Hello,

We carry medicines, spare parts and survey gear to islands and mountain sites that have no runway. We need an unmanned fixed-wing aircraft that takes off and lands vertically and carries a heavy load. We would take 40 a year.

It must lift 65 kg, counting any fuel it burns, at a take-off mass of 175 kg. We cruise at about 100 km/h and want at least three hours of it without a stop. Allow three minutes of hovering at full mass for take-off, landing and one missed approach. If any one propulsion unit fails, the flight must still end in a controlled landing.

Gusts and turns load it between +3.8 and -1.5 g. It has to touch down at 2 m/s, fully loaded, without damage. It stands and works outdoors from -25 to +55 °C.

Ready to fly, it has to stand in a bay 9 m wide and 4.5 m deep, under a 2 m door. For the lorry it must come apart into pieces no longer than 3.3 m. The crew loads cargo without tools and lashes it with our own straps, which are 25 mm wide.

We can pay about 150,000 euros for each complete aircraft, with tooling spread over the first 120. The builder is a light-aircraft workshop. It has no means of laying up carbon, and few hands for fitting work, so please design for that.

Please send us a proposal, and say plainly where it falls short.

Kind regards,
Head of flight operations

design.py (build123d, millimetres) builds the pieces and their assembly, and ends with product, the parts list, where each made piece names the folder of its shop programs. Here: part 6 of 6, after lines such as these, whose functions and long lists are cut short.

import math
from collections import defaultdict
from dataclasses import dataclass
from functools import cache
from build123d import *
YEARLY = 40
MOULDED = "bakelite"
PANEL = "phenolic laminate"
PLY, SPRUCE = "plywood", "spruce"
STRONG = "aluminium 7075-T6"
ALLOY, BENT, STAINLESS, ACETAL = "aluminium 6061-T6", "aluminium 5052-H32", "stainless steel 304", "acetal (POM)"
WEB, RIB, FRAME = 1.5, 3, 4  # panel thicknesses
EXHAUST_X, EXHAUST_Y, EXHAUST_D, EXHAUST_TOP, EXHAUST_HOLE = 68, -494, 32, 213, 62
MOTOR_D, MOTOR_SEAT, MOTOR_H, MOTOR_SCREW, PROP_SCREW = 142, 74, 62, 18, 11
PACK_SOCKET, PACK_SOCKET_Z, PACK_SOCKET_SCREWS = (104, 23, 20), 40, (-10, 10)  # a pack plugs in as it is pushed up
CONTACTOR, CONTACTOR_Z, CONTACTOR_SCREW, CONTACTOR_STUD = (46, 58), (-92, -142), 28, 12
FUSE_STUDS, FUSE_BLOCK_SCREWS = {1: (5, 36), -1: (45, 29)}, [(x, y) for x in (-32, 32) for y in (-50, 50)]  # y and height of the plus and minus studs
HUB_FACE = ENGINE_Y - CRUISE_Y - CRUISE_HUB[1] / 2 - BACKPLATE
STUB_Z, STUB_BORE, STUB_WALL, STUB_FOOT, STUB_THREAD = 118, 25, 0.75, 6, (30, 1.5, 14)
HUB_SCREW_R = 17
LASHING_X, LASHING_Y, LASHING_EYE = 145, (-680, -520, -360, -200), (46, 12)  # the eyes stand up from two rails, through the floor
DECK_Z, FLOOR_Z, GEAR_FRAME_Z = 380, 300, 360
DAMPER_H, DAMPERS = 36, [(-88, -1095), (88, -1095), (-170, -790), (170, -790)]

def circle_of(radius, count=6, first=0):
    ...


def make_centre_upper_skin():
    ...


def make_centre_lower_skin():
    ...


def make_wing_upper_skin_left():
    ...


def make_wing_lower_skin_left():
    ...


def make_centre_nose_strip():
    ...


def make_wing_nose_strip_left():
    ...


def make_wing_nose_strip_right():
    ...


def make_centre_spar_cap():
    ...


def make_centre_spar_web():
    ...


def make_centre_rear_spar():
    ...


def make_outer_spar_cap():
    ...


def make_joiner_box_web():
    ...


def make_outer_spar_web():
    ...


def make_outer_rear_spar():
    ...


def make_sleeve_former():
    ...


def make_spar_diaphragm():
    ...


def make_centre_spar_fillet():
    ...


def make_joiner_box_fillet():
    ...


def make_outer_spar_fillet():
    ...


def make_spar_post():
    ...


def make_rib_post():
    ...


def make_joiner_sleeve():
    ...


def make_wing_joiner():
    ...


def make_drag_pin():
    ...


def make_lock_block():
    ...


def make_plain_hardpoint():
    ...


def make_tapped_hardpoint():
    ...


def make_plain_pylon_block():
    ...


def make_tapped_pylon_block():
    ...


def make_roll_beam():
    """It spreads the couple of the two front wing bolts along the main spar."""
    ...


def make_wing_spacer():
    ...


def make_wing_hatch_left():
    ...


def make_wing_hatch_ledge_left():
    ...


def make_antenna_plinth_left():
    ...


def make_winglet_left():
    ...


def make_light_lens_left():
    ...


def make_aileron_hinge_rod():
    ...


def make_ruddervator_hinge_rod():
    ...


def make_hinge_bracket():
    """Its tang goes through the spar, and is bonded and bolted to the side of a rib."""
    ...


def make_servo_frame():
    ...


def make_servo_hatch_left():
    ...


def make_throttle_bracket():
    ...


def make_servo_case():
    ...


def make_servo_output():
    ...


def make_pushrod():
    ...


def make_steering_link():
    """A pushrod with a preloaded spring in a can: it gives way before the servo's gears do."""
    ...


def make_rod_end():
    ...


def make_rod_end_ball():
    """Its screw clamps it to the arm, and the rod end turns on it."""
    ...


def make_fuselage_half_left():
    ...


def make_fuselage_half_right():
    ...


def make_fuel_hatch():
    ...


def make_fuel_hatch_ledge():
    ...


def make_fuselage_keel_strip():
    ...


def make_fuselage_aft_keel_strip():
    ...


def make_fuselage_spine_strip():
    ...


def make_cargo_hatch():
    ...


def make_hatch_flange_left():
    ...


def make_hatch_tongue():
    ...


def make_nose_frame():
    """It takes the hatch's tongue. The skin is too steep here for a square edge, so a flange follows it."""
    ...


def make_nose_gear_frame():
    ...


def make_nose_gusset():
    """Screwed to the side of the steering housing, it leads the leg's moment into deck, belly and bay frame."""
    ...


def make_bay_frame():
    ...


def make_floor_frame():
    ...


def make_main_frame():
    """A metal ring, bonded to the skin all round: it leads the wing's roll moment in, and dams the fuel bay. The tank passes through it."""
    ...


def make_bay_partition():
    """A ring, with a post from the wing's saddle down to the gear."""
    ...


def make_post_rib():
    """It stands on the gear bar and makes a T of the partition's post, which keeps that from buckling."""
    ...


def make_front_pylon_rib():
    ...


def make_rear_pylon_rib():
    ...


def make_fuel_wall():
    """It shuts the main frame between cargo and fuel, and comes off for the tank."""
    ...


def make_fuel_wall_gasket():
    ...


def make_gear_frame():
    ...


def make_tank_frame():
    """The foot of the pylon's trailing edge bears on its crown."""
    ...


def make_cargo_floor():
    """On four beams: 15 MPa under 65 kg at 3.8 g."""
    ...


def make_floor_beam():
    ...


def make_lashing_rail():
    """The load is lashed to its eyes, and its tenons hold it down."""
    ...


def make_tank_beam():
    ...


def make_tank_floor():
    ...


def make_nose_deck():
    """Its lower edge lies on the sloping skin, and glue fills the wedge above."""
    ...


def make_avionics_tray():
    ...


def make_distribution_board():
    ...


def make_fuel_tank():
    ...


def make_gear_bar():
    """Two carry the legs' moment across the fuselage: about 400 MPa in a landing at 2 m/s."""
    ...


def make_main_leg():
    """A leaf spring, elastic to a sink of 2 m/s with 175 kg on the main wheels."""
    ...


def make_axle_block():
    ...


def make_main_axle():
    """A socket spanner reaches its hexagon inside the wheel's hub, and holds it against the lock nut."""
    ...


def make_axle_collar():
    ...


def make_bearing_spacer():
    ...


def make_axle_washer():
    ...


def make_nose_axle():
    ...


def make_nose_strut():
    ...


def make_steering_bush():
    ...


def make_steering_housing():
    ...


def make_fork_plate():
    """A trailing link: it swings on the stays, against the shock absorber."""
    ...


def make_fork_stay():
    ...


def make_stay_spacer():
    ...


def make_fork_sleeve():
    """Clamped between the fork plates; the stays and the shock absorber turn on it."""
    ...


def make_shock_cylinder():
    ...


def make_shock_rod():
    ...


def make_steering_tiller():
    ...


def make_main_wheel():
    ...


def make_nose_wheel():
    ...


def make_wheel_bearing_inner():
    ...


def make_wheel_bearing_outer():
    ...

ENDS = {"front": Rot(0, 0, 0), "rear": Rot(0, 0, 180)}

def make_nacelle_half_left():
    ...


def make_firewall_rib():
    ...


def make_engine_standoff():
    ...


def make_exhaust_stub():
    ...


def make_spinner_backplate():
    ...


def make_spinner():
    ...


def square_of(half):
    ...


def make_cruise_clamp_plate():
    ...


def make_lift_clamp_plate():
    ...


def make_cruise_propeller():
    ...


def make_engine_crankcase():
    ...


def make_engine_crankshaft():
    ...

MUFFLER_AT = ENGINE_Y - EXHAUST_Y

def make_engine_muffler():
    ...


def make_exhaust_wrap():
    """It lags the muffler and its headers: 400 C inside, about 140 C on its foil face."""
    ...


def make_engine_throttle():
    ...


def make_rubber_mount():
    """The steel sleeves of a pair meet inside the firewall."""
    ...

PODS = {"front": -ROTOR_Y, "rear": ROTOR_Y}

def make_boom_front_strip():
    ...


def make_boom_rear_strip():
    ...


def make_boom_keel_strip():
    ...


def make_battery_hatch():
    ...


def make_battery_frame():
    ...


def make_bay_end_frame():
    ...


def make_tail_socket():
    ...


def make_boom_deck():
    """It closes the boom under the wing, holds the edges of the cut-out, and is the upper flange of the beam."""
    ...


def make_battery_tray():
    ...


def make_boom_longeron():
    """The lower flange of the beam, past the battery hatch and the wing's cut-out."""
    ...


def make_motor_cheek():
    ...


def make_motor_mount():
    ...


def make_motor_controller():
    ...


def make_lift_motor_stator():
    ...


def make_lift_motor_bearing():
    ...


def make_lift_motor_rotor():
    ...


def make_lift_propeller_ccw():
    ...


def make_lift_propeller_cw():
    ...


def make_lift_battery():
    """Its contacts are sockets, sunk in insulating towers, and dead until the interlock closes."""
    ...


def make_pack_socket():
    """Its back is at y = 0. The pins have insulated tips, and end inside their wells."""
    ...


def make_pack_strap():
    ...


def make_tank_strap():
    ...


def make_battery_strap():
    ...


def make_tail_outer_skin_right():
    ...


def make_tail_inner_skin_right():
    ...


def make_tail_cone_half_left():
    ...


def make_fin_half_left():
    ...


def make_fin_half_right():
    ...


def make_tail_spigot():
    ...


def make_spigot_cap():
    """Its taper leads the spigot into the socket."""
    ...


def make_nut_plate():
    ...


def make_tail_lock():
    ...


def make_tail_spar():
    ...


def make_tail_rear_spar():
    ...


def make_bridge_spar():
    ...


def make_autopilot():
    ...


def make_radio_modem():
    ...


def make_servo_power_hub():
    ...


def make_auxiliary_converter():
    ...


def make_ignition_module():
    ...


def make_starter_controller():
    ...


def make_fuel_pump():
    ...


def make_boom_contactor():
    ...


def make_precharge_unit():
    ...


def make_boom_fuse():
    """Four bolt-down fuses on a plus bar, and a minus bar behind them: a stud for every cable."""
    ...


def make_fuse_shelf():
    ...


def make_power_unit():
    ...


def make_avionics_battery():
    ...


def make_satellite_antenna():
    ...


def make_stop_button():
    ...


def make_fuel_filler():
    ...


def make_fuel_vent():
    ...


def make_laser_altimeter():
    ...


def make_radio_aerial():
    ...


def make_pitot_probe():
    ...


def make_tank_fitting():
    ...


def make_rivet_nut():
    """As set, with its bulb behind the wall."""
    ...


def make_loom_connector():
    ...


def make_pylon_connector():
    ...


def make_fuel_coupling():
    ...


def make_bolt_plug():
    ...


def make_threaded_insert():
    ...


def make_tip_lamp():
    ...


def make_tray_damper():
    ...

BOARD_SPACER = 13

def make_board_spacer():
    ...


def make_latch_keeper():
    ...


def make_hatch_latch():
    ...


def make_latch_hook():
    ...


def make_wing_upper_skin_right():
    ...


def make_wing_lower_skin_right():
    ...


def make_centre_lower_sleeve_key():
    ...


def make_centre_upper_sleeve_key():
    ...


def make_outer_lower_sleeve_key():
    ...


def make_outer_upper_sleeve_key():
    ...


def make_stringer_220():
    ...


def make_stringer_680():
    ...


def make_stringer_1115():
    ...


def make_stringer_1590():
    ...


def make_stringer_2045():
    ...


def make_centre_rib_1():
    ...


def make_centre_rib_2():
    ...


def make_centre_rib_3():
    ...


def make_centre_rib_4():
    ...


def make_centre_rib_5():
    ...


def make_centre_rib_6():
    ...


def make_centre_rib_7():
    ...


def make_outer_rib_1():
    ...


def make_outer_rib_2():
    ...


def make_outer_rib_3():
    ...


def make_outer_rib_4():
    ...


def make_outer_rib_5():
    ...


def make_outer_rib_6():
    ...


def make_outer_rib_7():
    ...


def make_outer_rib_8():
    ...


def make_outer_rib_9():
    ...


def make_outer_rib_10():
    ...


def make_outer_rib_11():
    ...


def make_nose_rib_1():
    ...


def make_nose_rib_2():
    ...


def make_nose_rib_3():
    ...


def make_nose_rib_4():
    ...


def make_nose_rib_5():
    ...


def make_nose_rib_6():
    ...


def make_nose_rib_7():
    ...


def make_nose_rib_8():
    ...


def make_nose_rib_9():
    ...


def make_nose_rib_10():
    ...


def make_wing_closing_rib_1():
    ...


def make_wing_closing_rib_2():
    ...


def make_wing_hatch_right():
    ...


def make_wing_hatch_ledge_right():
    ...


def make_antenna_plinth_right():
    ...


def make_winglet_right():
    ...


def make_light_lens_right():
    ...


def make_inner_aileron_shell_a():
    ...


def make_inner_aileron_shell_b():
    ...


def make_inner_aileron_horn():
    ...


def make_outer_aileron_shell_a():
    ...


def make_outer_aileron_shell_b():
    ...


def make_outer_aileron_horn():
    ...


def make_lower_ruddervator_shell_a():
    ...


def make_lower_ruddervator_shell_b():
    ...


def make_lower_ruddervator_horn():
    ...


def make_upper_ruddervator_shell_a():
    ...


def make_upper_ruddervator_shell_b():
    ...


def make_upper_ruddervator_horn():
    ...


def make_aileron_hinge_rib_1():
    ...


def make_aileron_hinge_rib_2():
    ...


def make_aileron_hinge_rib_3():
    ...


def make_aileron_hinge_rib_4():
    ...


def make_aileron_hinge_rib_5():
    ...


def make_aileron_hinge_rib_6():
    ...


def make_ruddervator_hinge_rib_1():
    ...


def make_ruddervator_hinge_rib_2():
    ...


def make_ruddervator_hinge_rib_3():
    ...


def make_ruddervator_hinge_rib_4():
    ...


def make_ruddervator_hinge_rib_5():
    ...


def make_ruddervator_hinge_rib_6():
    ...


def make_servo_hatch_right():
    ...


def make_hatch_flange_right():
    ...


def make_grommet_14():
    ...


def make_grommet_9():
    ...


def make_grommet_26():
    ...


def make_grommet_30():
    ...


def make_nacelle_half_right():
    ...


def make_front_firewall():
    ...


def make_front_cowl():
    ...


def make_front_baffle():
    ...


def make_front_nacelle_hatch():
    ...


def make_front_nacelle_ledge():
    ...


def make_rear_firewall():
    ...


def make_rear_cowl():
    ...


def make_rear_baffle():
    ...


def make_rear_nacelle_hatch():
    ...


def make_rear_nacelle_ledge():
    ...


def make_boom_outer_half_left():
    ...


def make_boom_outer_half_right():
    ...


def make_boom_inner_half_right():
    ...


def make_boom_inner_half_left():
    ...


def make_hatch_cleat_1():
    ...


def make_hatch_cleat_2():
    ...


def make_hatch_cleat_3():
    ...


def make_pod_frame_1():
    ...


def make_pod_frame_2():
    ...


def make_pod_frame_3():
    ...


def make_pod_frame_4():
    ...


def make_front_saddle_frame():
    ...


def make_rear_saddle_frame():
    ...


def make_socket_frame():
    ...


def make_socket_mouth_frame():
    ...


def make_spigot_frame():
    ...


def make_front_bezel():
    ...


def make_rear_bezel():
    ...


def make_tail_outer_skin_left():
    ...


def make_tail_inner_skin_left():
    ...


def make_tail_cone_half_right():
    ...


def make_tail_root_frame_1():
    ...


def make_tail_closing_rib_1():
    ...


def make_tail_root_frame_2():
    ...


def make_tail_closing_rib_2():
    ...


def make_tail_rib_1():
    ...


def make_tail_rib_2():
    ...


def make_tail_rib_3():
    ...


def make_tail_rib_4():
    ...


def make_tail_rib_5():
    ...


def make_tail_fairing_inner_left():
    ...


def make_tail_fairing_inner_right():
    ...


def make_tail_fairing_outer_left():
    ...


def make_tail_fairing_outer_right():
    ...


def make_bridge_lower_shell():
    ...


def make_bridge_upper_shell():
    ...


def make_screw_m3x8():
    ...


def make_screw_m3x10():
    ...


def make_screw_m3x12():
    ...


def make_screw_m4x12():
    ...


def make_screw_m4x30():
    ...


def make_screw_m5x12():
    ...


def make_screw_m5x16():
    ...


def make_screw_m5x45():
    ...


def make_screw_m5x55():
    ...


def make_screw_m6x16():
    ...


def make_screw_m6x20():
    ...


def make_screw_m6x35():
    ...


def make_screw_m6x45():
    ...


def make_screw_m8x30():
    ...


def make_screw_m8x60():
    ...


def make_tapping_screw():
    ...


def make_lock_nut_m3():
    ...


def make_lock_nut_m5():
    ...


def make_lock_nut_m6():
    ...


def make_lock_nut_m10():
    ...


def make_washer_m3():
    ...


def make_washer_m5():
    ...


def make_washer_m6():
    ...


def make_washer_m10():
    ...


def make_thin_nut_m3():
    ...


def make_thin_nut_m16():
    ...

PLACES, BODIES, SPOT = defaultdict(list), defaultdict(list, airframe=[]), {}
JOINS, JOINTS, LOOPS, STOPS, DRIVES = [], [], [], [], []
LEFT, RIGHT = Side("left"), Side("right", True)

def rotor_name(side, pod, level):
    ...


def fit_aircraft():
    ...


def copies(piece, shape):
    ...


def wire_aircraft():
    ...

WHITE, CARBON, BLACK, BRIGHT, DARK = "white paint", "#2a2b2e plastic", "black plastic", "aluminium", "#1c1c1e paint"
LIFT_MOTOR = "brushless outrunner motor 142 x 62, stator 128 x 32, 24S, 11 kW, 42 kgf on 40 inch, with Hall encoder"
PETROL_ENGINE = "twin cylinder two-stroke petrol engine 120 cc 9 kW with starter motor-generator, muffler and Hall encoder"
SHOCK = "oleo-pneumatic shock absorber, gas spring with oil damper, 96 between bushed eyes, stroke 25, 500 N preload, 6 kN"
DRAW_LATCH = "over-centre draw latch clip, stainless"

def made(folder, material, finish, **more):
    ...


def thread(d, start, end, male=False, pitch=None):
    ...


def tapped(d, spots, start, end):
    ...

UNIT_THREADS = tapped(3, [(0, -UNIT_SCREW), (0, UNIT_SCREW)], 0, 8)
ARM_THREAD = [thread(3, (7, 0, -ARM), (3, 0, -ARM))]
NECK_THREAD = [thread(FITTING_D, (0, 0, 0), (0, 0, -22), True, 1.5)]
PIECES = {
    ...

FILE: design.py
    "Pack strap": {"bought": "hook-and-loop webbing strap 25 mm, 500 long", "finish": "black fabric", "material": "fabric", "grams": 10},
    "Battery strap": {"bought": "hook-and-loop webbing strap 25 mm, 400 long", "finish": "black fabric", "material": "fabric", "grams": 8},
    "Autopilot": {"bought": "autopilot with three IMUs, two barometers, compass and two GNSS receivers, 5 V 4 W", "finish": DARK, "grams": 120, "threads": UNIT_THREADS},
    "Radio modem": {"bought": "radio modem 12 V 5 W", "finish": BRIGHT, "grams": 60, "threads": UNIT_THREADS},
    "Power unit": {"bought": "hybrid power unit 750 W with two 40 A two-way engine links, charger and CAN, 12 V 5 A rail", "finish": DARK, "grams": 188},
    "Auxiliary converter": {"bought": "step-down converter 6S to 12 V 10 A", "finish": BRIGHT, "grams": 70, "threads": UNIT_THREADS},
    "Servo power hub": {"bought": "servo power hub, two 6S inputs, two regulators 8 V 20 A (35 A peak), twelve fused outputs", "finish": DARK, "grams": 150, "threads": UNIT_THREADS},
    "Avionics battery": {"bought": "lithium polymer pack 6S 22.2 V 5 Ah with protection and thermistor", "finish": "#27415f plastic", "grams": 720},
    "Tray damper": {"bought": "rubber vibration damper 18 x 36, M4 female both ends", "finish": "black rubber", "grams": 14, "threads": tapped(4, [(0, 0)], 0, 11) + tapped(4, [(0, 0)], DAMPER_H, DAMPER_H - 11)},
    "Board spacer": {"bought": "hexagon spacer M3 x 13, stainless", "finish": "stainless steel", "grams": 2, "threads": tapped(3, [(0, 0)], 0, BOARD_SPACER)},
    "Stop button": {"bought": "emergency stop button 16 mm, two poles 24 V 5 A", "finish": "red plastic", "grams": 25, "threads": NECK_THREAD},
    "Pitot probe": {"bought": "pitot probe with airspeed sensor, 5 V", "finish": BRIGHT, "grams": 45, "threads": NECK_THREAD},
    "Fuel filler": {"bought": "fuel filler valve with cap, M16", "finish": BRIGHT, "grams": 25, "threads": NECK_THREAD},
    "Fuel vent": {"bought": "tank vent valve with flame screen, M16", "finish": BRIGHT, "grams": 15, "threads": NECK_THREAD},
    "Laser altimeter": {"bought": "laser altimeter sensor 5 V 1 W", "finish": BLACK, "grams": 40, "threads": NECK_THREAD},
    "Radio aerial": {"bought": "whip antenna, bulkhead mount", "finish": BLACK, "grams": 25, "threads": NECK_THREAD},
    "Hatch latch": {"bought": DRAW_LATCH, "finish": "stainless steel", "grams": 22},
    "Latch hook": {"bought": DRAW_LATCH, "finish": "stainless steel", "grams": 10},
    "Latch keeper": {"bought": "keeper plate for a draw latch, stainless", "finish": "stainless steel", "grams": 12},
    "Gear bar": made("gear_bar", STRONG, BRIGHT),
    "Main leg": made("main_leg", STRONG, "#77787a paint"),
    "Axle block": made("axle_block", STRONG, BRIGHT),
    "Main axle": made("main_axle", STRONG, "black anodised aluminium"),
    "Axle collar": made("axle_collar", ALLOY, BRIGHT),
    "Bearing spacer": made("bearing_spacer", ALLOY, BRIGHT),
    "Axle washer": made("axle_washer", ALLOY, BRIGHT),
    "Stay spacer": made("stay_spacer", ALLOY, BRIGHT),
    "Fork sleeve": made("fork_sleeve", STAINLESS, "stainless steel"),
    "Nose axle": made("nose_axle", STRONG, BRIGHT),
    "Nose strut": made("nose_strut", STRONG, BRIGHT),
    "Steering bush": made("steering_bush", ACETAL, BLACK),
    "Steering housing": made("steering_housing", ALLOY, BRIGHT),
    "Fork plate": made("fork_plate", STRONG, BRIGHT),
    "Fork stay": made("fork_stay", STRONG, BRIGHT),
    "Shock cylinder": {"bought": SHOCK, "finish": BRIGHT, "grams": 75},
    "Shock rod": {"bought": SHOCK, "finish": "chrome", "grams": 55},
    "Steering tiller": made("steering_tiller", ALLOY, BRIGHT),
    "Main wheel": {"bought": "aircraft wheel 190 x 48, foam-filled tyre on an aluminium hub", "finish": DARK, "grams": 520},
    "Nose wheel": {"bought": "aircraft wheel 146 x 32, foam-filled tyre on an aluminium hub", "finish": DARK, "grams": 240},
    "Wheel bearing inner": {"bought": "BEARING 6903"},
    "Wheel bearing outer": {"bought": "BEARING 6903"},
    "Nacelle half left": made("nacelle_half_left", MOULDED, WHITE),
    "Nacelle half right": made("nacelle_half_right", MOULDED, WHITE),
    "Front firewall": made("front_firewall", PANEL, CARBON),
    "Front cowl": made("front_cowl", "PA12", WHITE, inside=DARK),
    "Front baffle": made("front_baffle", BENT, "black anodised aluminium"),
    "Front nacelle hatch": made("front_nacelle_hatch", "PA12", WHITE),
    "Front nacelle ledge": made("front_nacelle_ledge", "PA12", WHITE),
    "Rear firewall": made("rear_firewall", PANEL, CARBON),
    "Rear cowl": made("rear_cowl", "PA12", WHITE, inside=DARK),
    "Rear baffle": made("rear_baffle", BENT, "black anodised aluminium"),
    "Rear nacelle hatch": made("rear_nacelle_hatch", "PA12", WHITE),
    "Rear nacelle ledge": made("rear_nacelle_ledge", "PA12", WHITE),
    "Engine standoff": made("engine_standoff", ALLOY, BRIGHT),
    "Firewall rib": made("firewall_rib", PLY, PLY),
    "Exhaust stub": made("exhaust_stub", STAINLESS, "stainless steel", threads=[thread(STUB_THREAD[0], (0, 0, -STUB_THREAD[2]), (0, 0, -2.5), True, STUB_THREAD[1])]),
    "Spinner backplate": made("spinner_backplate", ALLOY, "black anodised aluminium"),
    "Spinner": {"bought": "carbon spinner cone 116 mm", "finish": BLACK, "grams": 80},
    "Cruise propeller": {"bought": "carbon propeller 31 x 16 inch", "finish": DARK, "grams": 300},
    "Cruise clamp plate": made("cruise_clamp_plate", STRONG, "black anodised aluminium"),
    "Engine crankcase": {"bought": PETROL_ENGINE, "finish": "#3a3b3d paint", "grams": 2500},
    "Engine crankshaft": {"bought": PETROL_ENGINE, "finish": "steel", "grams": 850, "threads": tapped(5, circle_of(HUB_SCREW_R), HUB_FACE, HUB_FACE - 16)},
    "Engine muffler": {"bought": PETROL_ENGINE, "finish": "blackened steel", "grams": 380, "threads": [thread(STUB_THREAD[0], (x, STUB_Z - 3, MUFFLER_AT), (x, STUB_Z - 16, MUFFLER_AT), pitch=STUB_THREAD[1]) for x in (-EXHAUST_X, EXHAUST_X)]},
    "Exhaust wrap": {"bought": "exhaust wrap band 25 x 5, foil-faced silica aerogel, 650 C", "finish": "stainless steel", "material": "fabric", "grams": 70},
    "Engine throttle": {"bought": PETROL_ENGINE, "finish": "steel", "grams": 12, "threads": ARM_THREAD},
    "Ignition module": {"bought": "twin ignition module 12 V 8 W", "finish": BRIGHT, "grams": 170, "threads": UNIT_THREADS},
    "Starter controller": {"bought": "starter-generator controller 28 V, 200 A a phase for 5 s from a 40 A link, CAN and Hall inputs", "finish": DARK, "grams": 130, "threads": UNIT_THREADS},
    "Rubber mount": {"bought": "flanged isolator bush 20 x 8, 70 Shore, with bonded steel sleeve for M6", "finish": "black rubber", "grams": 5},
    "Boom outer half left": made("boom_outer_half_left", MOULDED, WHITE),
    "Boom outer half right": made("boom_outer_half_right", MOULDED, WHITE),
    "Boom inner half right": made("boom_inner_half_right", MOULDED, WHITE),
    "Boom inner half left": made("boom_inner_half_left", MOULDED, WHITE),
    "Battery hatch": made("battery_hatch", MOULDED, WHITE),
    "Boom front strip": made("boom_front_strip", MOULDED, CARBON),
    "Boom rear strip": made("boom_rear_strip", MOULDED, CARBON),
    "Boom keel strip": made("boom_keel_strip", MOULDED, CARBON),
    "Hatch cleat 1": made("hatch_cleat_1", "PA12", BLACK),
    "Hatch cleat 2": made("hatch_cleat_2", "PA12", BLACK),
    "Hatch cleat 3": made("hatch_cleat_3", "PA12", BLACK),
    "Pod frame 1": made("pod_frame_1", PLY, PLY),
    "Pod frame 2": made("pod_frame_2", PLY, PLY),
    "Pod frame 3": made("pod_frame_3", PLY, PLY),
    "Pod frame 4": made("pod_frame_4", PLY, PLY),
    "Battery frame": made("battery_frame", PLY, PLY),
    "Bay end frame": made("bay_end_frame", PLY, PLY),
    "Battery tray": made("battery_tray", PLY, PLY),
    "Front saddle frame": made("front_saddle_frame", PANEL, CARBON),
    "Rear saddle frame": made("rear_saddle_frame", PANEL, CARBON),
    "Socket frame": made("socket_frame", PLY, PLY),
    "Socket mouth frame": made("socket_mouth_frame", PLY, PLY),
    "Spigot frame": made("spigot_frame", PLY, PLY),
    "Boom longeron": made("boom_longeron", STRONG, BRIGHT),
    "Boom deck": made("boom_deck", STRONG, BRIGHT),
    "Motor cheek": made("motor_cheek", STRONG, BRIGHT),
    "Motor mount": made("motor_mount", BENT, "black anodised aluminium"),
    "Front bezel": made("front_bezel", "PA12", WHITE),
    "Rear bezel": made("rear_bezel", "PA12", WHITE),
    "Motor controller": {"bought": "motor controller ESC 24S 100 V 150 A, finned case, CAN, plug-in leads", "finish": DARK, "grams": 500},
    "Lift motor stator": {"bought": LIFT_MOTOR, "finish": "#33231a paint", "grams": 1195, "threads": tapped(5, square_of(MOTOR_SCREW), 0, 10)},
    "Lift motor bearing": {"bought": LIFT_MOTOR, "finish": "steel", "grams": 22},
    "Lift motor rotor": {"bought": LIFT_MOTOR, "finish": DARK, "grams": 720, "threads": tapped(4, square_of(PROP_SCREW), MOTOR_H, 50)},
    "Lift propeller CCW": {"bought": "carbon propeller 40 x 13 inch CCW", "finish": DARK, "grams": 240},
    "Lift propeller CW": {"bought": "carbon propeller 40 x 13 inch CW", "finish": DARK, "grams": 240},
    "Lift clamp plate": made("lift_clamp_plate", STRONG, "black anodised aluminium"),
    "Lift battery": {"bought": "lithium polymer battery 24S 89 V 12 Ah with protection, thermistor, 250 A fuse, interlock and touch-proof female blind-mate connector", "finish": "#27415f plastic", "grams": 5600},
    "Pack socket": {"bought": "blind-mate battery receptacle, two shrouded touch-proof pins 250 A, data and interlock contacts, with bus studs", "finish": BLACK, "grams": 60, "threads": [thread(3, (x, 0, 0), (x, -8, 0)) for x in PACK_SOCKET_SCREWS]},
    "Boom contactor": {"bought": "sealed DC contactor 46 x 58, one pole 150 A, 300 A for 100 s, coil 12 V 4 W", "finish": BLACK, "grams": 190, "threads": tapped(4, [(-CONTACTOR_SCREW, 0), (CONTACTOR_SCREW, 0)], 0, 9)},
    "Precharge unit": {"bought": "precharge relay with 47 ohm resistor, 120 V, 12 V coil output", "finish": BLACK, "grams": 25, "threads": UNIT_THREADS},
    "Boom fuse": {"bought": "fuse block with four bolt-down fuses 120 V 125 A, plus and minus bars and booted studs", "finish": BLACK, "grams": 230, "threads": tapped(4, FUSE_BLOCK_SCREWS, 0, 11)},
    "Fuse shelf": made("fuse_shelf", PLY, PLY),
    "Tail outer skin right": made("tail_outer_skin_right", MOULDED, WHITE),
    "Tail outer skin left": made("tail_outer_skin_left", MOULDED, WHITE),
    "Tail inner skin right": made("tail_inner_skin_right", MOULDED, WHITE),
    "Tail inner skin left": made("tail_inner_skin_left", MOULDED, WHITE),
    "Tail cone half left": made("tail_cone_half_left", MOULDED, WHITE),
    "Tail cone half right": made("tail_cone_half_right", MOULDED, WHITE),
    "Fin half left": made("fin_half_left", MOULDED, WHITE),
    "Fin half right": made("fin_half_right", MOULDED, WHITE),
    "Tail spigot": made("tail_spigot", ALLOY, BRIGHT),
    "Tail socket": made("tail_socket", ALLOY, BRIGHT),
    "Spigot cap": made("spigot_cap", "PA12", BLACK),
    "Nut plate": made("nut_plate", STRONG, BRIGHT),
    "Tail lock": made("tail_lock", ALLOY, BRIGHT),
    "Tail root frame 1": made("tail_root_frame_1", STRONG, BRIGHT),
    "Tail closing rib 1": made("tail_closing_rib_1", PLY, PLY),
    "Tail root frame 2": made("tail_root_frame_2", STRONG, BRIGHT),
    "Tail closing rib 2": made("tail_closing_rib_2", PLY, PLY),
    "Tail spar": made("tail_spar", PLY, PLY),
    "Tail rear spar": made("tail_rear_spar", PLY, PLY),
    "Bridge spar": made("bridge_spar", STRONG, BRIGHT),
    "Tail rib 1": made("tail_rib_1", PLY, PLY),
    "Tail rib 2": made("tail_rib_2", PLY, PLY),
    "Tail rib 3": made("tail_rib_3", PLY, PLY),
    "Tail rib 4": made("tail_rib_4", PLY, PLY),
    "Tail rib 5": made("tail_rib_5", PLY, PLY),
    "Tail fairing inner left": made("tail_fairing_inner_left", MOULDED, WHITE),
    "Tail fairing inner right": made("tail_fairing_inner_right", MOULDED, WHITE),
    "Tail fairing outer left": made("tail_fairing_outer_left", MOULDED, WHITE),
    "Tail fairing outer right": made("tail_fairing_outer_right", MOULDED, WHITE),
    "Bridge lower shell": made("bridge_lower_shell", MOULDED, WHITE),
    "Bridge upper shell": made("bridge_upper_shell", MOULDED, WHITE),
    "Screw M3x8, thread lock": {"bought": "ISO7380 M3x8", "finish": "stainless steel"},
    "Screw M3x10, thread lock": {"bought": "ISO4762 M3x10", "finish": "stainless steel"},
    "Screw M3x12": {"bought": "ISO4762 M3x12", "finish": "stainless steel"},
    "Screw M4x12, thread lock": {"bought": "ISO7380 M4x12", "finish": "stainless steel"},
    "Screw M4x30, thread lock": {"bought": "ISO4762 M4x30", "finish": "blackened steel"},
    "Screw M5x12, thread lock": {"bought": "ISO4762 M5x12", "finish": "stainless steel"},
    "Screw M5x16, thread lock": {"bought": "ISO4762 M5x16", "finish": "stainless steel"},
    "Screw M5x45": {"bought": "ISO4762 M5x45", "finish": "stainless steel"},
    "Screw M5x55, thread lock": {"bought": "ISO4762 M5x55", "finish": "stainless steel"},
    "Screw M6x16, thread lock": {"bought": "ISO4762 M6x16", "finish": "stainless steel"},
    "Screw M6x20, thread lock": {"bought": "ISO4762 M6x20", "finish": "stainless steel"},
    "Screw M6x35, thread lock": {"bought": "ISO4762 M6x35", "finish": "stainless steel"},
    "Screw M6x45": {"bought": "ISO4762 M6x45", "finish": "stainless steel"},
    "Screw M8x30, thread lock": {"bought": "ISO4762 M8x30", "finish": "zinc steel"},  # class 10.9
    "Screw M8x60, thread lock": {"bought": "ISO4762 M8x60", "finish": "stainless steel"},
    "Tapping screw": {"bought": "TAPPING 2.9x9.5", "finish": "stainless steel"},
    "Lock nut M3": {"bought": "ISO10511 M3", "finish": "stainless steel"},
    "Lock nut M5": {"bought": "ISO7040 M5", "finish": "stainless steel"},
    "Lock nut M6": {"bought": "ISO7040 M6", "finish": "stainless steel"},
    "Lock nut M10": {"bought": "ISO7040 M10", "finish": "stainless steel"},
    "Washer M3": {"bought": "ISO7089 M3", "finish": "stainless steel"},
    "Washer M5": {"bought": "ISO7089 M5", "finish": "stainless steel"},
    "Washer M6": {"bought": "large washer M6, 18 x 1.6", "finish": "stainless steel", "grams": 3},
    "Washer M10": {"bought": "large washer M10, 30 x 2.5", "finish": "stainless steel", "grams": 12},
    "Threaded insert": {"bought": "INSERT M4x8"},
    "Thin nut M3": {"bought": "ISO4035 M3", "finish": "stainless steel"},
    "Thin nut M16": {"bought": "ISO4035 M16x1.5", "finish": "stainless steel"},
}

if __name__ == "__main__":
    ORDER = fit_aircraft()
    assembly = Compound(children=[
        *copies("Centre upper skin", make_centre_upper_skin()),  # Centre upper skin
        *copies("Centre lower skin", make_centre_lower_skin()),  # Centre lower skin
        *copies("Centre nose strip", make_centre_nose_strip()),  # Centre nose strip
        *copies("Wing upper skin left", make_wing_upper_skin_left()),  # Wing upper skin left
        *copies("Wing upper skin right", make_wing_upper_skin_right()),  # Wing upper skin right
        *copies("Wing lower skin left", make_wing_lower_skin_left()),  # Wing lower skin left
        *copies("Wing lower skin right", make_wing_lower_skin_right()),  # Wing lower skin right
        *copies("Wing nose strip left", make_wing_nose_strip_left()),  # Wing nose strip left
        *copies("Wing nose strip right", make_wing_nose_strip_right()),  # Wing nose strip right
        *copies("Centre spar cap", make_centre_spar_cap()),  # Centre spar cap
        *copies("Outer spar cap", make_outer_spar_cap()),  # Outer spar cap
        *copies("Centre spar web", make_centre_spar_web()),  # Centre spar web
        *copies("Centre rear spar", make_centre_rear_spar()),  # Centre rear spar
        *copies("Joiner box web", make_joiner_box_web()),  # Joiner box web
        *copies("Outer spar web", make_outer_spar_web()),  # Outer spar web
        *copies("Outer rear spar", make_outer_rear_spar()),  # Outer rear spar
        *copies("Sleeve former", make_sleeve_former()),  # Sleeve former
        *copies("Spar diaphragm", make_spar_diaphragm()),  # Spar diaphragm
        *copies("Centre spar fillet", make_centre_spar_fillet()),  # Centre spar fillet
        *copies("Joiner box fillet", make_joiner_box_fillet()),  # Joiner box fillet
        *copies("Outer spar fillet", make_outer_spar_fillet()),  # Outer spar fillet
        *copies("Spar post", make_spar_post()),  # Spar post
        *copies("Rib post", make_rib_post()),  # Rib post
        *copies("Stringer 220", make_stringer_220()),  # Stringer 220
        *copies("Stringer 680", make_stringer_680()),  # Stringer 680
        *copies("Stringer 1115", make_stringer_1115()),  # Stringer 1115
        *copies("Stringer 1590", make_stringer_1590()),  # Stringer 1590
        *copies("Stringer 2045", make_stringer_2045()),  # Stringer 2045
        *copies("Centre lower sleeve key", make_centre_lower_sleeve_key()),  # Centre lower sleeve key
        *copies("Centre upper sleeve key", make_centre_upper_sleeve_key()),  # Centre upper sleeve key
        *copies("Outer lower sleeve key", make_outer_lower_sleeve_key()),  # Outer lower sleeve key
        *copies("Outer upper sleeve key", make_outer_upper_sleeve_key()),  # Outer upper sleeve key
        *copies("Centre rib 1", make_centre_rib_1()),  # Centre rib 1
        *copies("Centre rib 2", make_centre_rib_2()),  # Centre rib 2
        *copies("Centre rib 3", make_centre_rib_3()),  # Centre rib 3
        *copies("Centre rib 4", make_centre_rib_4()),  # Centre rib 4
        *copies("Centre rib 5", make_centre_rib_5()),  # Centre rib 5
        *copies("Centre rib 6", make_centre_rib_6()),  # Centre rib 6
        *copies("Centre rib 7", make_centre_rib_7()),  # Centre rib 7
        *copies("Outer rib 1", make_outer_rib_1()),  # Outer rib 1
        *copies("Outer rib 2", make_outer_rib_2()),  # Outer rib 2
        *copies("Outer rib 3", make_outer_rib_3()),  # Outer rib 3
        *copies("Outer rib 4", make_outer_rib_4()),  # Outer rib 4
        *copies("Outer rib 5", make_outer_rib_5()),  # Outer rib 5
        *copies("Outer rib 6", make_outer_rib_6()),  # Outer rib 6
        *copies("Outer rib 7", make_outer_rib_7()),  # Outer rib 7
        *copies("Outer rib 8", make_outer_rib_8()),  # Outer rib 8
        *copies("Outer rib 9", make_outer_rib_9()),  # Outer rib 9
        *copies("Outer rib 10", make_outer_rib_10()),  # Outer rib 10
        *copies("Outer rib 11", make_outer_rib_11()),  # Outer rib 11
        *copies("Nose rib 1", make_nose_rib_1()),  # Nose rib 1
        *copies("Nose rib 2", make_nose_rib_2()),  # Nose rib 2
        *copies("Nose rib 3", make_nose_rib_3()),  # Nose rib 3
        *copies("Nose rib 4", make_nose_rib_4()),  # Nose rib 4
        *copies("Nose rib 5", make_nose_rib_5()),  # Nose rib 5
        *copies("Nose rib 6", make_nose_rib_6()),  # Nose rib 6
        *copies("Nose rib 7", make_nose_rib_7()),  # Nose rib 7
        *copies("Nose rib 8", make_nose_rib_8()),  # Nose rib 8
        *copies("Nose rib 9", make_nose_rib_9()),  # Nose rib 9
        *copies("Nose rib 10", make_nose_rib_10()),  # Nose rib 10
        *copies("Wing closing rib 1", make_wing_closing_rib_1()),  # Wing closing rib 1
        *copies("Wing closing rib 2", make_wing_closing_rib_2()),  # Wing closing rib 2
        *copies("Joiner sleeve", make_joiner_sleeve()),  # Joiner sleeve
        *copies("Wing joiner", make_wing_joiner()),  # Wing joiner
        *copies("Drag pin", make_drag_pin()),  # Drag pin
        *copies("Lock block", make_lock_block()),  # Lock block
        *copies("Plain hardpoint", make_plain_hardpoint()),  # Plain hardpoint
        *copies("Tapped hardpoint", make_tapped_hardpoint()),  # Tapped hardpoint
        *copies("Roll beam", make_roll_beam()),  # Roll beam
        *copies("Tapped pylon block", make_tapped_pylon_block()),  # Tapped pylon block
        *copies("Plain pylon block", make_plain_pylon_block()),  # Plain pylon block
        *copies("Wing spacer", make_wing_spacer()),  # Wing spacer
        *copies("Wing hatch left", make_wing_hatch_left()),  # Wing hatch left
        *copies("Wing hatch right", make_wing_hatch_right()),  # Wing hatch right
        *copies("Wing hatch ledge left", make_wing_hatch_ledge_left()),  # Wing hatch ledge left
        *copies("Wing hatch ledge right", make_wing_hatch_ledge_right()),  # Wing hatch ledge right
        *copies("Antenna plinth left", make_antenna_plinth_left()),  # Antenna plinth left
        *copies("Antenna plinth right", make_antenna_plinth_right()),  # Antenna plinth right
        *copies("Winglet left", make_winglet_left()),  # Winglet left
        *copies("Winglet right", make_winglet_right()),  # Winglet right
        *copies("Light lens left", make_light_lens_left()),  # Light lens left
        *copies("Light lens right", make_light_lens_right()),  # Light lens right
        *copies("Tip lamp", make_tip_lamp()),  # Tip lamp
        *copies("Satellite antenna", make_satellite_antenna()),  # Satellite antenna
        *copies("Loom connector", make_loom_connector()),  # Loom connector
        *copies("Bolt plug", make_bolt_plug()),  # Bolt plug
        *copies("Pylon connector", make_pylon_connector()),  # Pylon connector
        *copies("Inner aileron shell A", make_inner_aileron_shell_a()),  # Inner aileron shell A
        *copies("Inner aileron shell B", make_inner_aileron_shell_b()),  # Inner aileron shell B
        *copies("Inner aileron horn", make_inner_aileron_horn()),  # Inner aileron horn
        *copies("Outer aileron shell A", make_outer_aileron_shell_a()),  # Outer aileron shell A
        *copies("Outer aileron shell B", make_outer_aileron_shell_b()),  # Outer aileron shell B
        *copies("Outer aileron horn", make_outer_aileron_horn()),  # Outer aileron horn
        *copies("Lower ruddervator shell A", make_lower_ruddervator_shell_a()),  # Lower ruddervator shell A
        *copies("Lower ruddervator shell B", make_lower_ruddervator_shell_b()),  # Lower ruddervator shell B
        *copies("Lower ruddervator horn", make_lower_ruddervator_horn()),  # Lower ruddervator horn
        *copies("Upper ruddervator shell A", make_upper_ruddervator_shell_a()),  # Upper ruddervator shell A
        *copies("Upper ruddervator shell B", make_upper_ruddervator_shell_b()),  # Upper ruddervator shell B
        *copies("Upper ruddervator horn", make_upper_ruddervator_horn()),  # Upper ruddervator horn
        *copies("Aileron hinge rod", make_aileron_hinge_rod()),  # Aileron hinge rod
        *copies("Ruddervator hinge rod", make_ruddervator_hinge_rod()),  # Ruddervator hinge rod
        *copies("Hinge bracket", make_hinge_bracket()),  # Hinge bracket
        *copies("Aileron hinge rib 1", make_aileron_hinge_rib_1()),  # Aileron hinge rib 1
        *copies("Aileron hinge rib 2", make_aileron_hinge_rib_2()),  # Aileron hinge rib 2
        *copies("Aileron hinge rib 3", make_aileron_hinge_rib_3()),  # Aileron hinge rib 3
        *copies("Aileron hinge rib 4", make_aileron_hinge_rib_4()),  # Aileron hinge rib 4
        *copies("Aileron hinge rib 5", make_aileron_hinge_rib_5()),  # Aileron hinge rib 5
        *copies("Aileron hinge rib 6", make_aileron_hinge_rib_6()),  # Aileron hinge rib 6
        *copies("Ruddervator hinge rib 1", make_ruddervator_hinge_rib_1()),  # Ruddervator hinge rib 1
        *copies("Ruddervator hinge rib 2", make_ruddervator_hinge_rib_2()),  # Ruddervator hinge rib 2
        *copies("Ruddervator hinge rib 3", make_ruddervator_hinge_rib_3()),  # Ruddervator hinge rib 3
        *copies("Ruddervator hinge rib 4", make_ruddervator_hinge_rib_4()),  # Ruddervator hinge rib 4
        *copies("Ruddervator hinge rib 5", make_ruddervator_hinge_rib_5()),  # Ruddervator hinge rib 5
        *copies("Ruddervator hinge rib 6", make_ruddervator_hinge_rib_6()),  # Ruddervator hinge rib 6
        *copies("Servo frame", make_servo_frame()),  # Servo frame
        *copies("Servo hatch left", make_servo_hatch_left()),  # Servo hatch left
        *copies("Servo hatch right", make_servo_hatch_right()),  # Servo hatch right
        *copies("Throttle bracket", make_throttle_bracket()),  # Throttle bracket
        *copies("Servo case", make_servo_case()),  # Servo case
        *copies("Servo output", make_servo_output()),  # Servo output
        *copies("Pushrod", make_pushrod()),  # Pushrod
        *copies("Steering link", make_steering_link()),  # Steering link
        *copies("Rod end ball", make_rod_end_ball()),  # Rod end ball
        *copies("Rod end", make_rod_end()),  # Rod end
        *copies("Fuselage half left", make_fuselage_half_left()),  # Fuselage half left
        *copies("Fuselage half right", make_fuselage_half_right()),  # Fuselage half right
        *copies("Fuselage spine strip", make_fuselage_spine_strip()),  # Fuselage spine strip
        *copies("Fuselage keel strip", make_fuselage_keel_strip()),  # Fuselage keel strip
        *copies("Fuselage aft keel strip", make_fuselage_aft_keel_strip()),  # Fuselage aft keel strip
        *copies("Cargo hatch", make_cargo_hatch()),  # Cargo hatch
        *copies("Hatch flange left", make_hatch_flange_left()),  # Hatch flange left
        *copies("Hatch flange right", make_hatch_flange_right()),  # Hatch flange right
        *copies("Hatch tongue", make_hatch_tongue()),  # Hatch tongue
        *copies("Nose gear frame", make_nose_gear_frame()),  # Nose gear frame
        *copies("Bay frame", make_bay_frame()),  # Bay frame
        *copies("Floor frame", make_floor_frame()),  # Floor frame
        *copies("Main frame", make_main_frame()),  # Main frame
        *copies("Bay partition", make_bay_partition()),  # Bay partition
        *copies("Gear frame", make_gear_frame()),  # Gear frame
        *copies("Tank frame", make_tank_frame()),  # Tank frame
        *copies("Post rib", make_post_rib()),  # Post rib
        *copies("Front pylon rib", make_front_pylon_rib()),  # Front pylon rib
        *copies("Rear pylon rib", make_rear_pylon_rib()),  # Rear pylon rib
        *copies("Cargo floor", make_cargo_floor()),  # Cargo floor
        *copies("Tank floor", make_tank_floor()),  # Tank floor
        *copies("Nose deck", make_nose_deck()),  # Nose deck
        *copies("Avionics tray", make_avionics_tray()),  # Avionics tray
        *copies("Nose gusset", make_nose_gusset()),  # Nose gusset
        *copies("Floor beam", make_floor_beam()),  # Floor beam
        *copies("Lashing rail", make_lashing_rail()),  # Lashing rail
        *copies("Tank beam", make_tank_beam()),  # Tank beam
        *copies("Fuel wall", make_fuel_wall()),  # Fuel wall
        *copies("Fuel wall gasket", make_fuel_wall_gasket()),  # Fuel wall gasket
        *copies("Fuel hatch", make_fuel_hatch()),  # Fuel hatch

        *copies("Fuel hatch ledge", make_fuel_hatch_ledge()),  # Fuel hatch ledge
        *copies("Grommet 14", make_grommet_14()),  # Grommet 14
        *copies("Grommet 26", make_grommet_26()),  # Grommet 26
        *copies("Grommet 30", make_grommet_30()),  # Grommet 30
        *copies("Grommet 9", make_grommet_9()),  # Grommet 9
        *copies("Nose frame", make_nose_frame()),  # Nose frame
        *copies("Distribution board", make_distribution_board()),  # Distribution board
        *copies("Fuel tank", make_fuel_tank()),  # Fuel tank
        *copies("Tank fitting", make_tank_fitting()),  # Tank fitting
        *copies("Rivet nut", make_rivet_nut()),  # Rivet nut
        *copies("Fuel pump", make_fuel_pump()),  # Fuel pump
        *copies("Fuel coupling", make_fuel_coupling()),  # Fuel coupling
        *copies("Tank strap", make_tank_strap()),  # Tank strap
        *copies("Pack strap", make_pack_strap()),  # Pack strap
        *copies("Battery strap", make_battery_strap()),  # Battery strap
        *copies("Autopilot", make_autopilot()),  # Autopilot
        *copies("Radio modem", make_radio_modem()),  # Radio modem
        *copies("Power unit", make_power_unit()),  # Power unit
        *copies("Auxiliary converter", make_auxiliary_converter()),  # Auxiliary converter
        *copies("Servo power hub", make_servo_power_hub()),  # Servo power hub
        *copies("Avionics battery", make_avionics_battery()),  # Avionics battery
        *copies("Tray damper", make_tray_damper()),  # Tray damper
        *copies("Board spacer", make_board_spacer()),  # Board spacer
        *copies("Stop button", make_stop_button()),  # Stop button
        *copies("Pitot probe", make_pitot_probe()),  # Pitot probe
        *copies("Fuel filler", make_fuel_filler()),  # Fuel filler
        *copies("Fuel vent", make_fuel_vent()),  # Fuel vent
        *copies("Laser altimeter", make_laser_altimeter()),  # Laser altimeter
        *copies("Radio aerial", make_radio_aerial()),  # Radio aerial
        *copies("Hatch latch", make_hatch_latch()),  # Hatch latch
        *copies("Latch hook", make_latch_hook()),  # Latch hook
        *copies("Latch keeper", make_latch_keeper()),  # Latch keeper
        *copies("Gear bar", make_gear_bar()),  # Gear bar
        *copies("Main leg", make_main_leg()),  # Main leg
        *copies("Axle block", make_axle_block()),  # Axle block
        *copies("Main axle", make_main_axle()),  # Main axle
        *copies("Axle collar", make_axle_collar()),  # Axle collar
        *copies("Bearing spacer", make_bearing_spacer()),  # Bearing spacer
        *copies("Axle washer", make_axle_washer()),  # Axle washer
        *copies("Stay spacer", make_stay_spacer()),  # Stay spacer
        *copies("Fork sleeve", make_fork_sleeve()),  # Fork sleeve
        *copies("Nose axle", make_nose_axle()),  # Nose axle
        *copies("Nose strut", make_nose_strut()),  # Nose strut
        *copies("Steering bush", make_steering_bush()),  # Steering bush
        *copies("Steering housing", make_steering_housing()),  # Steering housing
        *copies("Fork plate", make_fork_plate()),  # Fork plate
        *copies("Fork stay", make_fork_stay()),  # Fork stay
        *copies("Shock cylinder", make_shock_cylinder()),  # Shock cylinder
        *copies("Shock rod", make_shock_rod()),  # Shock rod
        *copies("Steering tiller", make_steering_tiller()),  # Steering tiller
        *copies("Main wheel", make_main_wheel()),  # Main wheel
        *copies("Nose wheel", make_nose_wheel()),  # Nose wheel
        *copies("Wheel bearing inner", make_wheel_bearing_inner()),  # Wheel bearing inner
        *copies("Wheel bearing outer", make_wheel_bearing_outer()),  # Wheel bearing outer
        *copies("Nacelle half left", make_nacelle_half_left()),  # Nacelle half left
        *copies("Nacelle half right", make_nacelle_half_right()),  # Nacelle half right
        *copies("Front firewall", make_front_firewall()),  # Front firewall
        *copies("Front cowl", make_front_cowl()),  # Front cowl
        *copies("Front baffle", make_front_baffle()),  # Front baffle
        *copies("Front nacelle hatch", make_front_nacelle_hatch()),  # Front nacelle hatch
        *copies("Front nacelle ledge", make_front_nacelle_ledge()),  # Front nacelle ledge
        *copies("Rear firewall", make_rear_firewall()),  # Rear firewall
        *copies("Rear cowl", make_rear_cowl()),  # Rear cowl
        *copies("Rear baffle", make_rear_baffle()),  # Rear baffle
        *copies("Rear nacelle hatch", make_rear_nacelle_hatch()),  # Rear nacelle hatch
        *copies("Rear nacelle ledge", make_rear_nacelle_ledge()),  # Rear nacelle ledge
        *copies("Engine standoff", make_engine_standoff()),  # Engine standoff
        *copies("Firewall rib", make_firewall_rib()),  # Firewall rib
        *copies("Exhaust stub", make_exhaust_stub()),  # Exhaust stub
        *copies("Spinner backplate", make_spinner_backplate()),  # Spinner backplate
        *copies("Spinner", make_spinner()),  # Spinner
        *copies("Cruise propeller", make_cruise_propeller()),  # Cruise propeller
        *copies("Cruise clamp plate", make_cruise_clamp_plate()),  # Cruise clamp plate
        *copies("Engine crankcase", make_engine_crankcase()),  # Engine crankcase
        *copies("Engine crankshaft", make_engine_crankshaft()),  # Engine crankshaft
        *copies("Engine muffler", make_engine_muffler()),  # Engine muffler
        *copies("Exhaust wrap", make_exhaust_wrap()),  # Exhaust wrap
        *copies("Engine throttle", make_engine_throttle()),  # Engine throttle
        *copies("Ignition module", make_ignition_module()),  # Ignition module
        *copies("Starter controller", make_starter_controller()),  # Starter controller
        *copies("Rubber mount", make_rubber_mount()),  # Rubber mount
        *copies("Boom outer half left", make_boom_outer_half_left()),  # Boom outer half left
        *copies("Boom outer half right", make_boom_outer_half_right()),  # Boom outer half right
        *copies("Boom inner half right", make_boom_inner_half_right()),  # Boom inner half right
        *copies("Boom inner half left", make_boom_inner_half_left()),  # Boom inner half left
        *copies("Battery hatch", make_battery_hatch()),  # Battery hatch
        *copies("Boom front strip", make_boom_front_strip()),  # Boom front strip
        *copies("Boom rear strip", make_boom_rear_strip()),  # Boom rear strip
        *copies("Boom keel strip", make_boom_keel_strip()),  # Boom keel strip
        *copies("Hatch cleat 1", make_hatch_cleat_1()),  # Hatch cleat 1
        *copies("Hatch cleat 2", make_hatch_cleat_2()),  # Hatch cleat 2
        *copies("Hatch cleat 3", make_hatch_cleat_3()),  # Hatch cleat 3
        *copies("Pod frame 1", make_pod_frame_1()),  # Pod frame 1
        *copies("Pod frame 2", make_pod_frame_2()),  # Pod frame 2
        *copies("Pod frame 3", make_pod_frame_3()),  # Pod frame 3
        *copies("Pod frame 4", make_pod_frame_4()),  # Pod frame 4
        *copies("Battery frame", make_battery_frame()),  # Battery frame
        *copies("Bay end frame", make_bay_end_frame()),  # Bay end frame
        *copies("Battery tray", make_battery_tray()),  # Battery tray
        *copies("Front saddle frame", make_front_saddle_frame()),  # Front saddle frame
        *copies("Rear saddle frame", make_rear_saddle_frame()),  # Rear saddle frame
        *copies("Socket frame", make_socket_frame()),  # Socket frame
        *copies("Socket mouth frame", make_socket_mouth_frame()),  # Socket mouth frame
        *copies("Spigot frame", make_spigot_frame()),  # Spigot frame
        *copies("Boom longeron", make_boom_longeron()),  # Boom longeron
        *copies("Boom deck", make_boom_deck()),  # Boom deck
        *copies("Motor cheek", make_motor_cheek()),  # Motor cheek
        *copies("Motor mount", make_motor_mount()),  # Motor mount
        *copies("Front bezel", make_front_bezel()),  # Front bezel
        *copies("Rear bezel", make_rear_bezel()),  # Rear bezel
        *copies("Motor controller", make_motor_controller()),  # Motor controller
        *copies("Lift motor stator", make_lift_motor_stator()),  # Lift motor stator
        *copies("Lift motor bearing", make_lift_motor_bearing()),  # Lift motor bearing
        *copies("Lift motor rotor", make_lift_motor_rotor()),  # Lift motor rotor
        *copies("Lift propeller CCW", make_lift_propeller_ccw()),  # Lift propeller CCW
        *copies("Lift propeller CW", make_lift_propeller_cw()),  # Lift propeller CW
        *copies("Lift clamp plate", make_lift_clamp_plate()),  # Lift clamp plate
        *copies("Lift battery", make_lift_battery()),  # Lift battery
        *copies("Pack socket", make_pack_socket()),  # Pack socket
        *copies("Boom contactor", make_boom_contactor()),  # Boom contactor
        *copies("Precharge unit", make_precharge_unit()),  # Precharge unit
        *copies("Boom fuse", make_boom_fuse()),  # Boom fuse
        *copies("Fuse shelf", make_fuse_shelf()),  # Fuse shelf
        *copies("Tail outer skin right", make_tail_outer_skin_right()),  # Tail outer skin right
        *copies("Tail outer skin left", make_tail_outer_skin_left()),  # Tail outer skin left
        *copies("Tail inner skin right", make_tail_inner_skin_right()),  # Tail inner skin right
        *copies("Tail inner skin left", make_tail_inner_skin_left()),  # Tail inner skin left
        *copies("Tail cone half left", make_tail_cone_half_left()),  # Tail cone half left
        *copies("Tail cone half right", make_tail_cone_half_right()),  # Tail cone half right
        *copies("Fin half left", make_fin_half_left()),  # Fin half left
        *copies("Fin half right", make_fin_half_right()),  # Fin half right
        *copies("Tail spigot", make_tail_spigot()),  # Tail spigot
        *copies("Tail socket", make_tail_socket()),  # Tail socket
        *copies("Spigot cap", make_spigot_cap()),  # Spigot cap
        *copies("Nut plate", make_nut_plate()),  # Nut plate
        *copies("Tail lock", make_tail_lock()),  # Tail lock
        *copies("Tail root frame 1", make_tail_root_frame_1()),  # Tail root frame 1
        *copies("Tail closing rib 1", make_tail_closing_rib_1()),  # Tail closing rib 1
        *copies("Tail root frame 2", make_tail_root_frame_2()),  # Tail root frame 2
        *copies("Tail closing rib 2", make_tail_closing_rib_2()),  # Tail closing rib 2
        *copies("Tail spar", make_tail_spar()),  # Tail spar
        *copies("Tail rear spar", make_tail_rear_spar()),  # Tail rear spar
        *copies("Bridge spar", make_bridge_spar()),  # Bridge spar
        *copies("Tail rib 1", make_tail_rib_1()),  # Tail rib 1
        *copies("Tail rib 2", make_tail_rib_2()),  # Tail rib 2
        *copies("Tail rib 3", make_tail_rib_3()),  # Tail rib 3
        *copies("Tail rib 4", make_tail_rib_4()),  # Tail rib 4
        *copies("Tail rib 5", make_tail_rib_5()),  # Tail rib 5
        *copies("Tail fairing inner left", make_tail_fairing_inner_left()),  # Tail fairing inner left
        *copies("Tail fairing inner right", make_tail_fairing_inner_right()),  # Tail fairing inner right
        *copies("Tail fairing outer left", make_tail_fairing_outer_left()),  # Tail fairing outer left
        *copies("Tail fairing outer right", make_tail_fairing_outer_right()),  # Tail fairing outer right
        *copies("Bridge lower shell", make_bridge_lower_shell()),  # Bridge lower shell
        *copies("Bridge upper shell", make_bridge_upper_shell()),  # Bridge upper shell
        *copies("Screw M3x8, thread lock", make_screw_m3x8()),  # Screw M3x8, thread lock
        *copies("Screw M3x10, thread lock", make_screw_m3x10()),  # Screw M3x10, thread lock
        *copies("Screw M3x12", make_screw_m3x12()),  # Screw M3x12
        *copies("Screw M4x12, thread lock", make_screw_m4x12()),  # Screw M4x12, thread lock
        *copies("Screw M4x30, thread lock", make_screw_m4x30()),  # Screw M4x30, thread lock
        *copies("Screw M5x12, thread lock", make_screw_m5x12()),  # Screw M5x12, thread lock
        *copies("Screw M5x16, thread lock", make_screw_m5x16()),  # Screw M5x16, thread lock
        *copies("Screw M5x45", make_screw_m5x45()),  # Screw M5x45
        *copies("Screw M5x55, thread lock", make_screw_m5x55()),  # Screw M5x55, thread lock
        *copies("Screw M6x16, thread lock", make_screw_m6x16()),  # Screw M6x16, thread lock
        *copies("Screw M6x20, thread lock", make_screw_m6x20()),  # Screw M6x20, thread lock
        *copies("Screw M6x35, thread lock", make_screw_m6x35()),  # Screw M6x35, thread lock
        *copies("Screw M6x45", make_screw_m6x45()),  # Screw M6x45
        *copies("Screw M8x30, thread lock", make_screw_m8x30()),  # Screw M8x30, thread lock
        *copies("Screw M8x60, thread lock", make_screw_m8x60()),  # Screw M8x60, thread lock
        *copies("Tapping screw", make_tapping_screw()),  # Tapping screw
        *copies("Lock nut M3", make_lock_nut_m3()),  # Lock nut M3
        *copies("Lock nut M5", make_lock_nut_m5()),  # Lock nut M5
        *copies("Lock nut M6", make_lock_nut_m6()),  # Lock nut M6
        *copies("Lock nut M10", make_lock_nut_m10()),  # Lock nut M10
        *copies("Washer M3", make_washer_m3()),  # Washer M3
        *copies("Washer M5", make_washer_m5()),  # Washer M5
        *copies("Washer M6", make_washer_m6()),  # Washer M6
        *copies("Washer M10", make_washer_m10()),  # Washer M10
        *copies("Threaded insert", make_threaded_insert()),  # Threaded insert
        *copies("Thin nut M3", make_thin_nut_m3()),  # Thin nut M3
        *copies("Thin nut M16", make_thin_nut_m16()),  # Thin nut M16
    ])
    ROTORS = [rotor_name(side, pod, level) for side in (LEFT, RIGHT) for pod in PODS for level in ("upper", "lower")]

    def flying(lift, cruise, roll, pitch, throttle, steer=0):
        move = {**{name: 360 * lift for name in ROTORS}, "nose steering": steer}
        for end in ENDS:
            move |= {f"{end} propeller": 360 * cruise, f"{end} throttle": throttle}
        for side, sense in (("left", 1), ("right", -1)):
            move |= {f"{side} {kind} aileron": roll for kind in ("inner", "outer")} | {f"{side} {kind} ruddervator": sense * pitch for kind in ("lower", "upper")}
        return move

    product = {
        "name": "VTOL fixed-wing heavy-lift drone",
        "yearly": YEARLY,
        "pieces": PIECES,
        "bodies": dict(BODIES),
        "joins": JOINS,
        "joints": JOINTS,
        "loops": LOOPS,
        "stops": STOPS,
        "drives": DRIVES,  # in coaxial pairs the eight rotors lift 290 kgf at most, and a hover at 175 kg takes 13.7 N m of each motor
        "balances": True,
        "tools": [{"on": "Cargo floor-1", "at": [0, LASHING_Y[2], FLOOR_Z + RIB], "payload_kg": 65}],  # up to 22 kg of it are fuel, in the tank
        "carries": [{"on": ["Cargo floor-1"], "newtons": 640}],  # a full load is lashed at the back of the bay, over the third pair of eyes
        "spec": {"size": [8000, 3794, 1764], "grams": 110000, "volts": 89, "use": "outdoor", "celsius": [-25, 55]},
        # Rails
        #   89 V, 260 A a boom in a laden hover, 495 A peak: two fused 24S packs > receptacles (25 mm2 between them) > 50 mm2 > two contactors side by side > four fuses > 10 mm2 to each controller.
        #     Either contactor carries a landing alone. Bus A's coil is fed through the precharge unit, and closes first.
        #     The packs report over the boom's connector, and come out to be charged through their sockets.
        #   28 V, 15 A: each engine's starter-generator > 3 x 6 mm2 > its controller on the firewall > two pylon poles a lead > power unit.
        #     To crank, the two 6S batteries send 25 A up that link, and the controller makes 150 A of it: 8 N m, 10.6 at most.
        #   8 V, 40 A, 70 A peak: both 6S batteries > servo power hub > a fused output for each of eleven servos, which stall at 6 A.
        #   12 V, twice: 3.2 A of the power unit's 5 A > bus A of the distribution board; 2.9 A of the auxiliary converter's 10 A > bus B. A fuse for each load.
        #     Each bus has an engine, a radio, a contactor in each boom, and a 5 V 2 A rail that can feed the autopilot and its sensors (1.1 A) alone.
        # Loads
        #   Lift motors: the controller beside each, three phase leads and a Hall lead; the autopilot's command comes through the boom's connector.
        #   Starters and power unit: a CAN lead each from the autopilot, which starts either engine on the ground or in flight.
        #   Aileron servos and tip lamps: power, command and lamp leads to the connector at each wing joint. Steering servo: its own lead.
        #   Ruddervator servos: the boom's connector, and another in each tail spigot.
        #   Throttle servos, ignition modules, pumps, tank level: nacelle loom. Antennas, aerials, pitot, altimeter: leads to the tray.
        #   Contactors, ignitions and pumps: a latch on each bus keeps them as last commanded while the autopilot restarts.
        #   The stop button breaks the feed to them all and clears the latches; the servos stay live.
        "cables": wire_aircraft(),
        "order": ORDER,
        "show": [{"move": flying(*pose), "seconds": seconds, "steady": True} for seconds, *pose in (
            (1.5, 3, 1, 0, 0, -35, 20),
            (1.5, 6, 4, 0, 25, 35, 0),
            (1, 6, 7, 20, -25, 20),
            (1.2, 6, 10, -20, 10, 20),
            (0.8, 6, 12, 0, 0, 0))],
    }
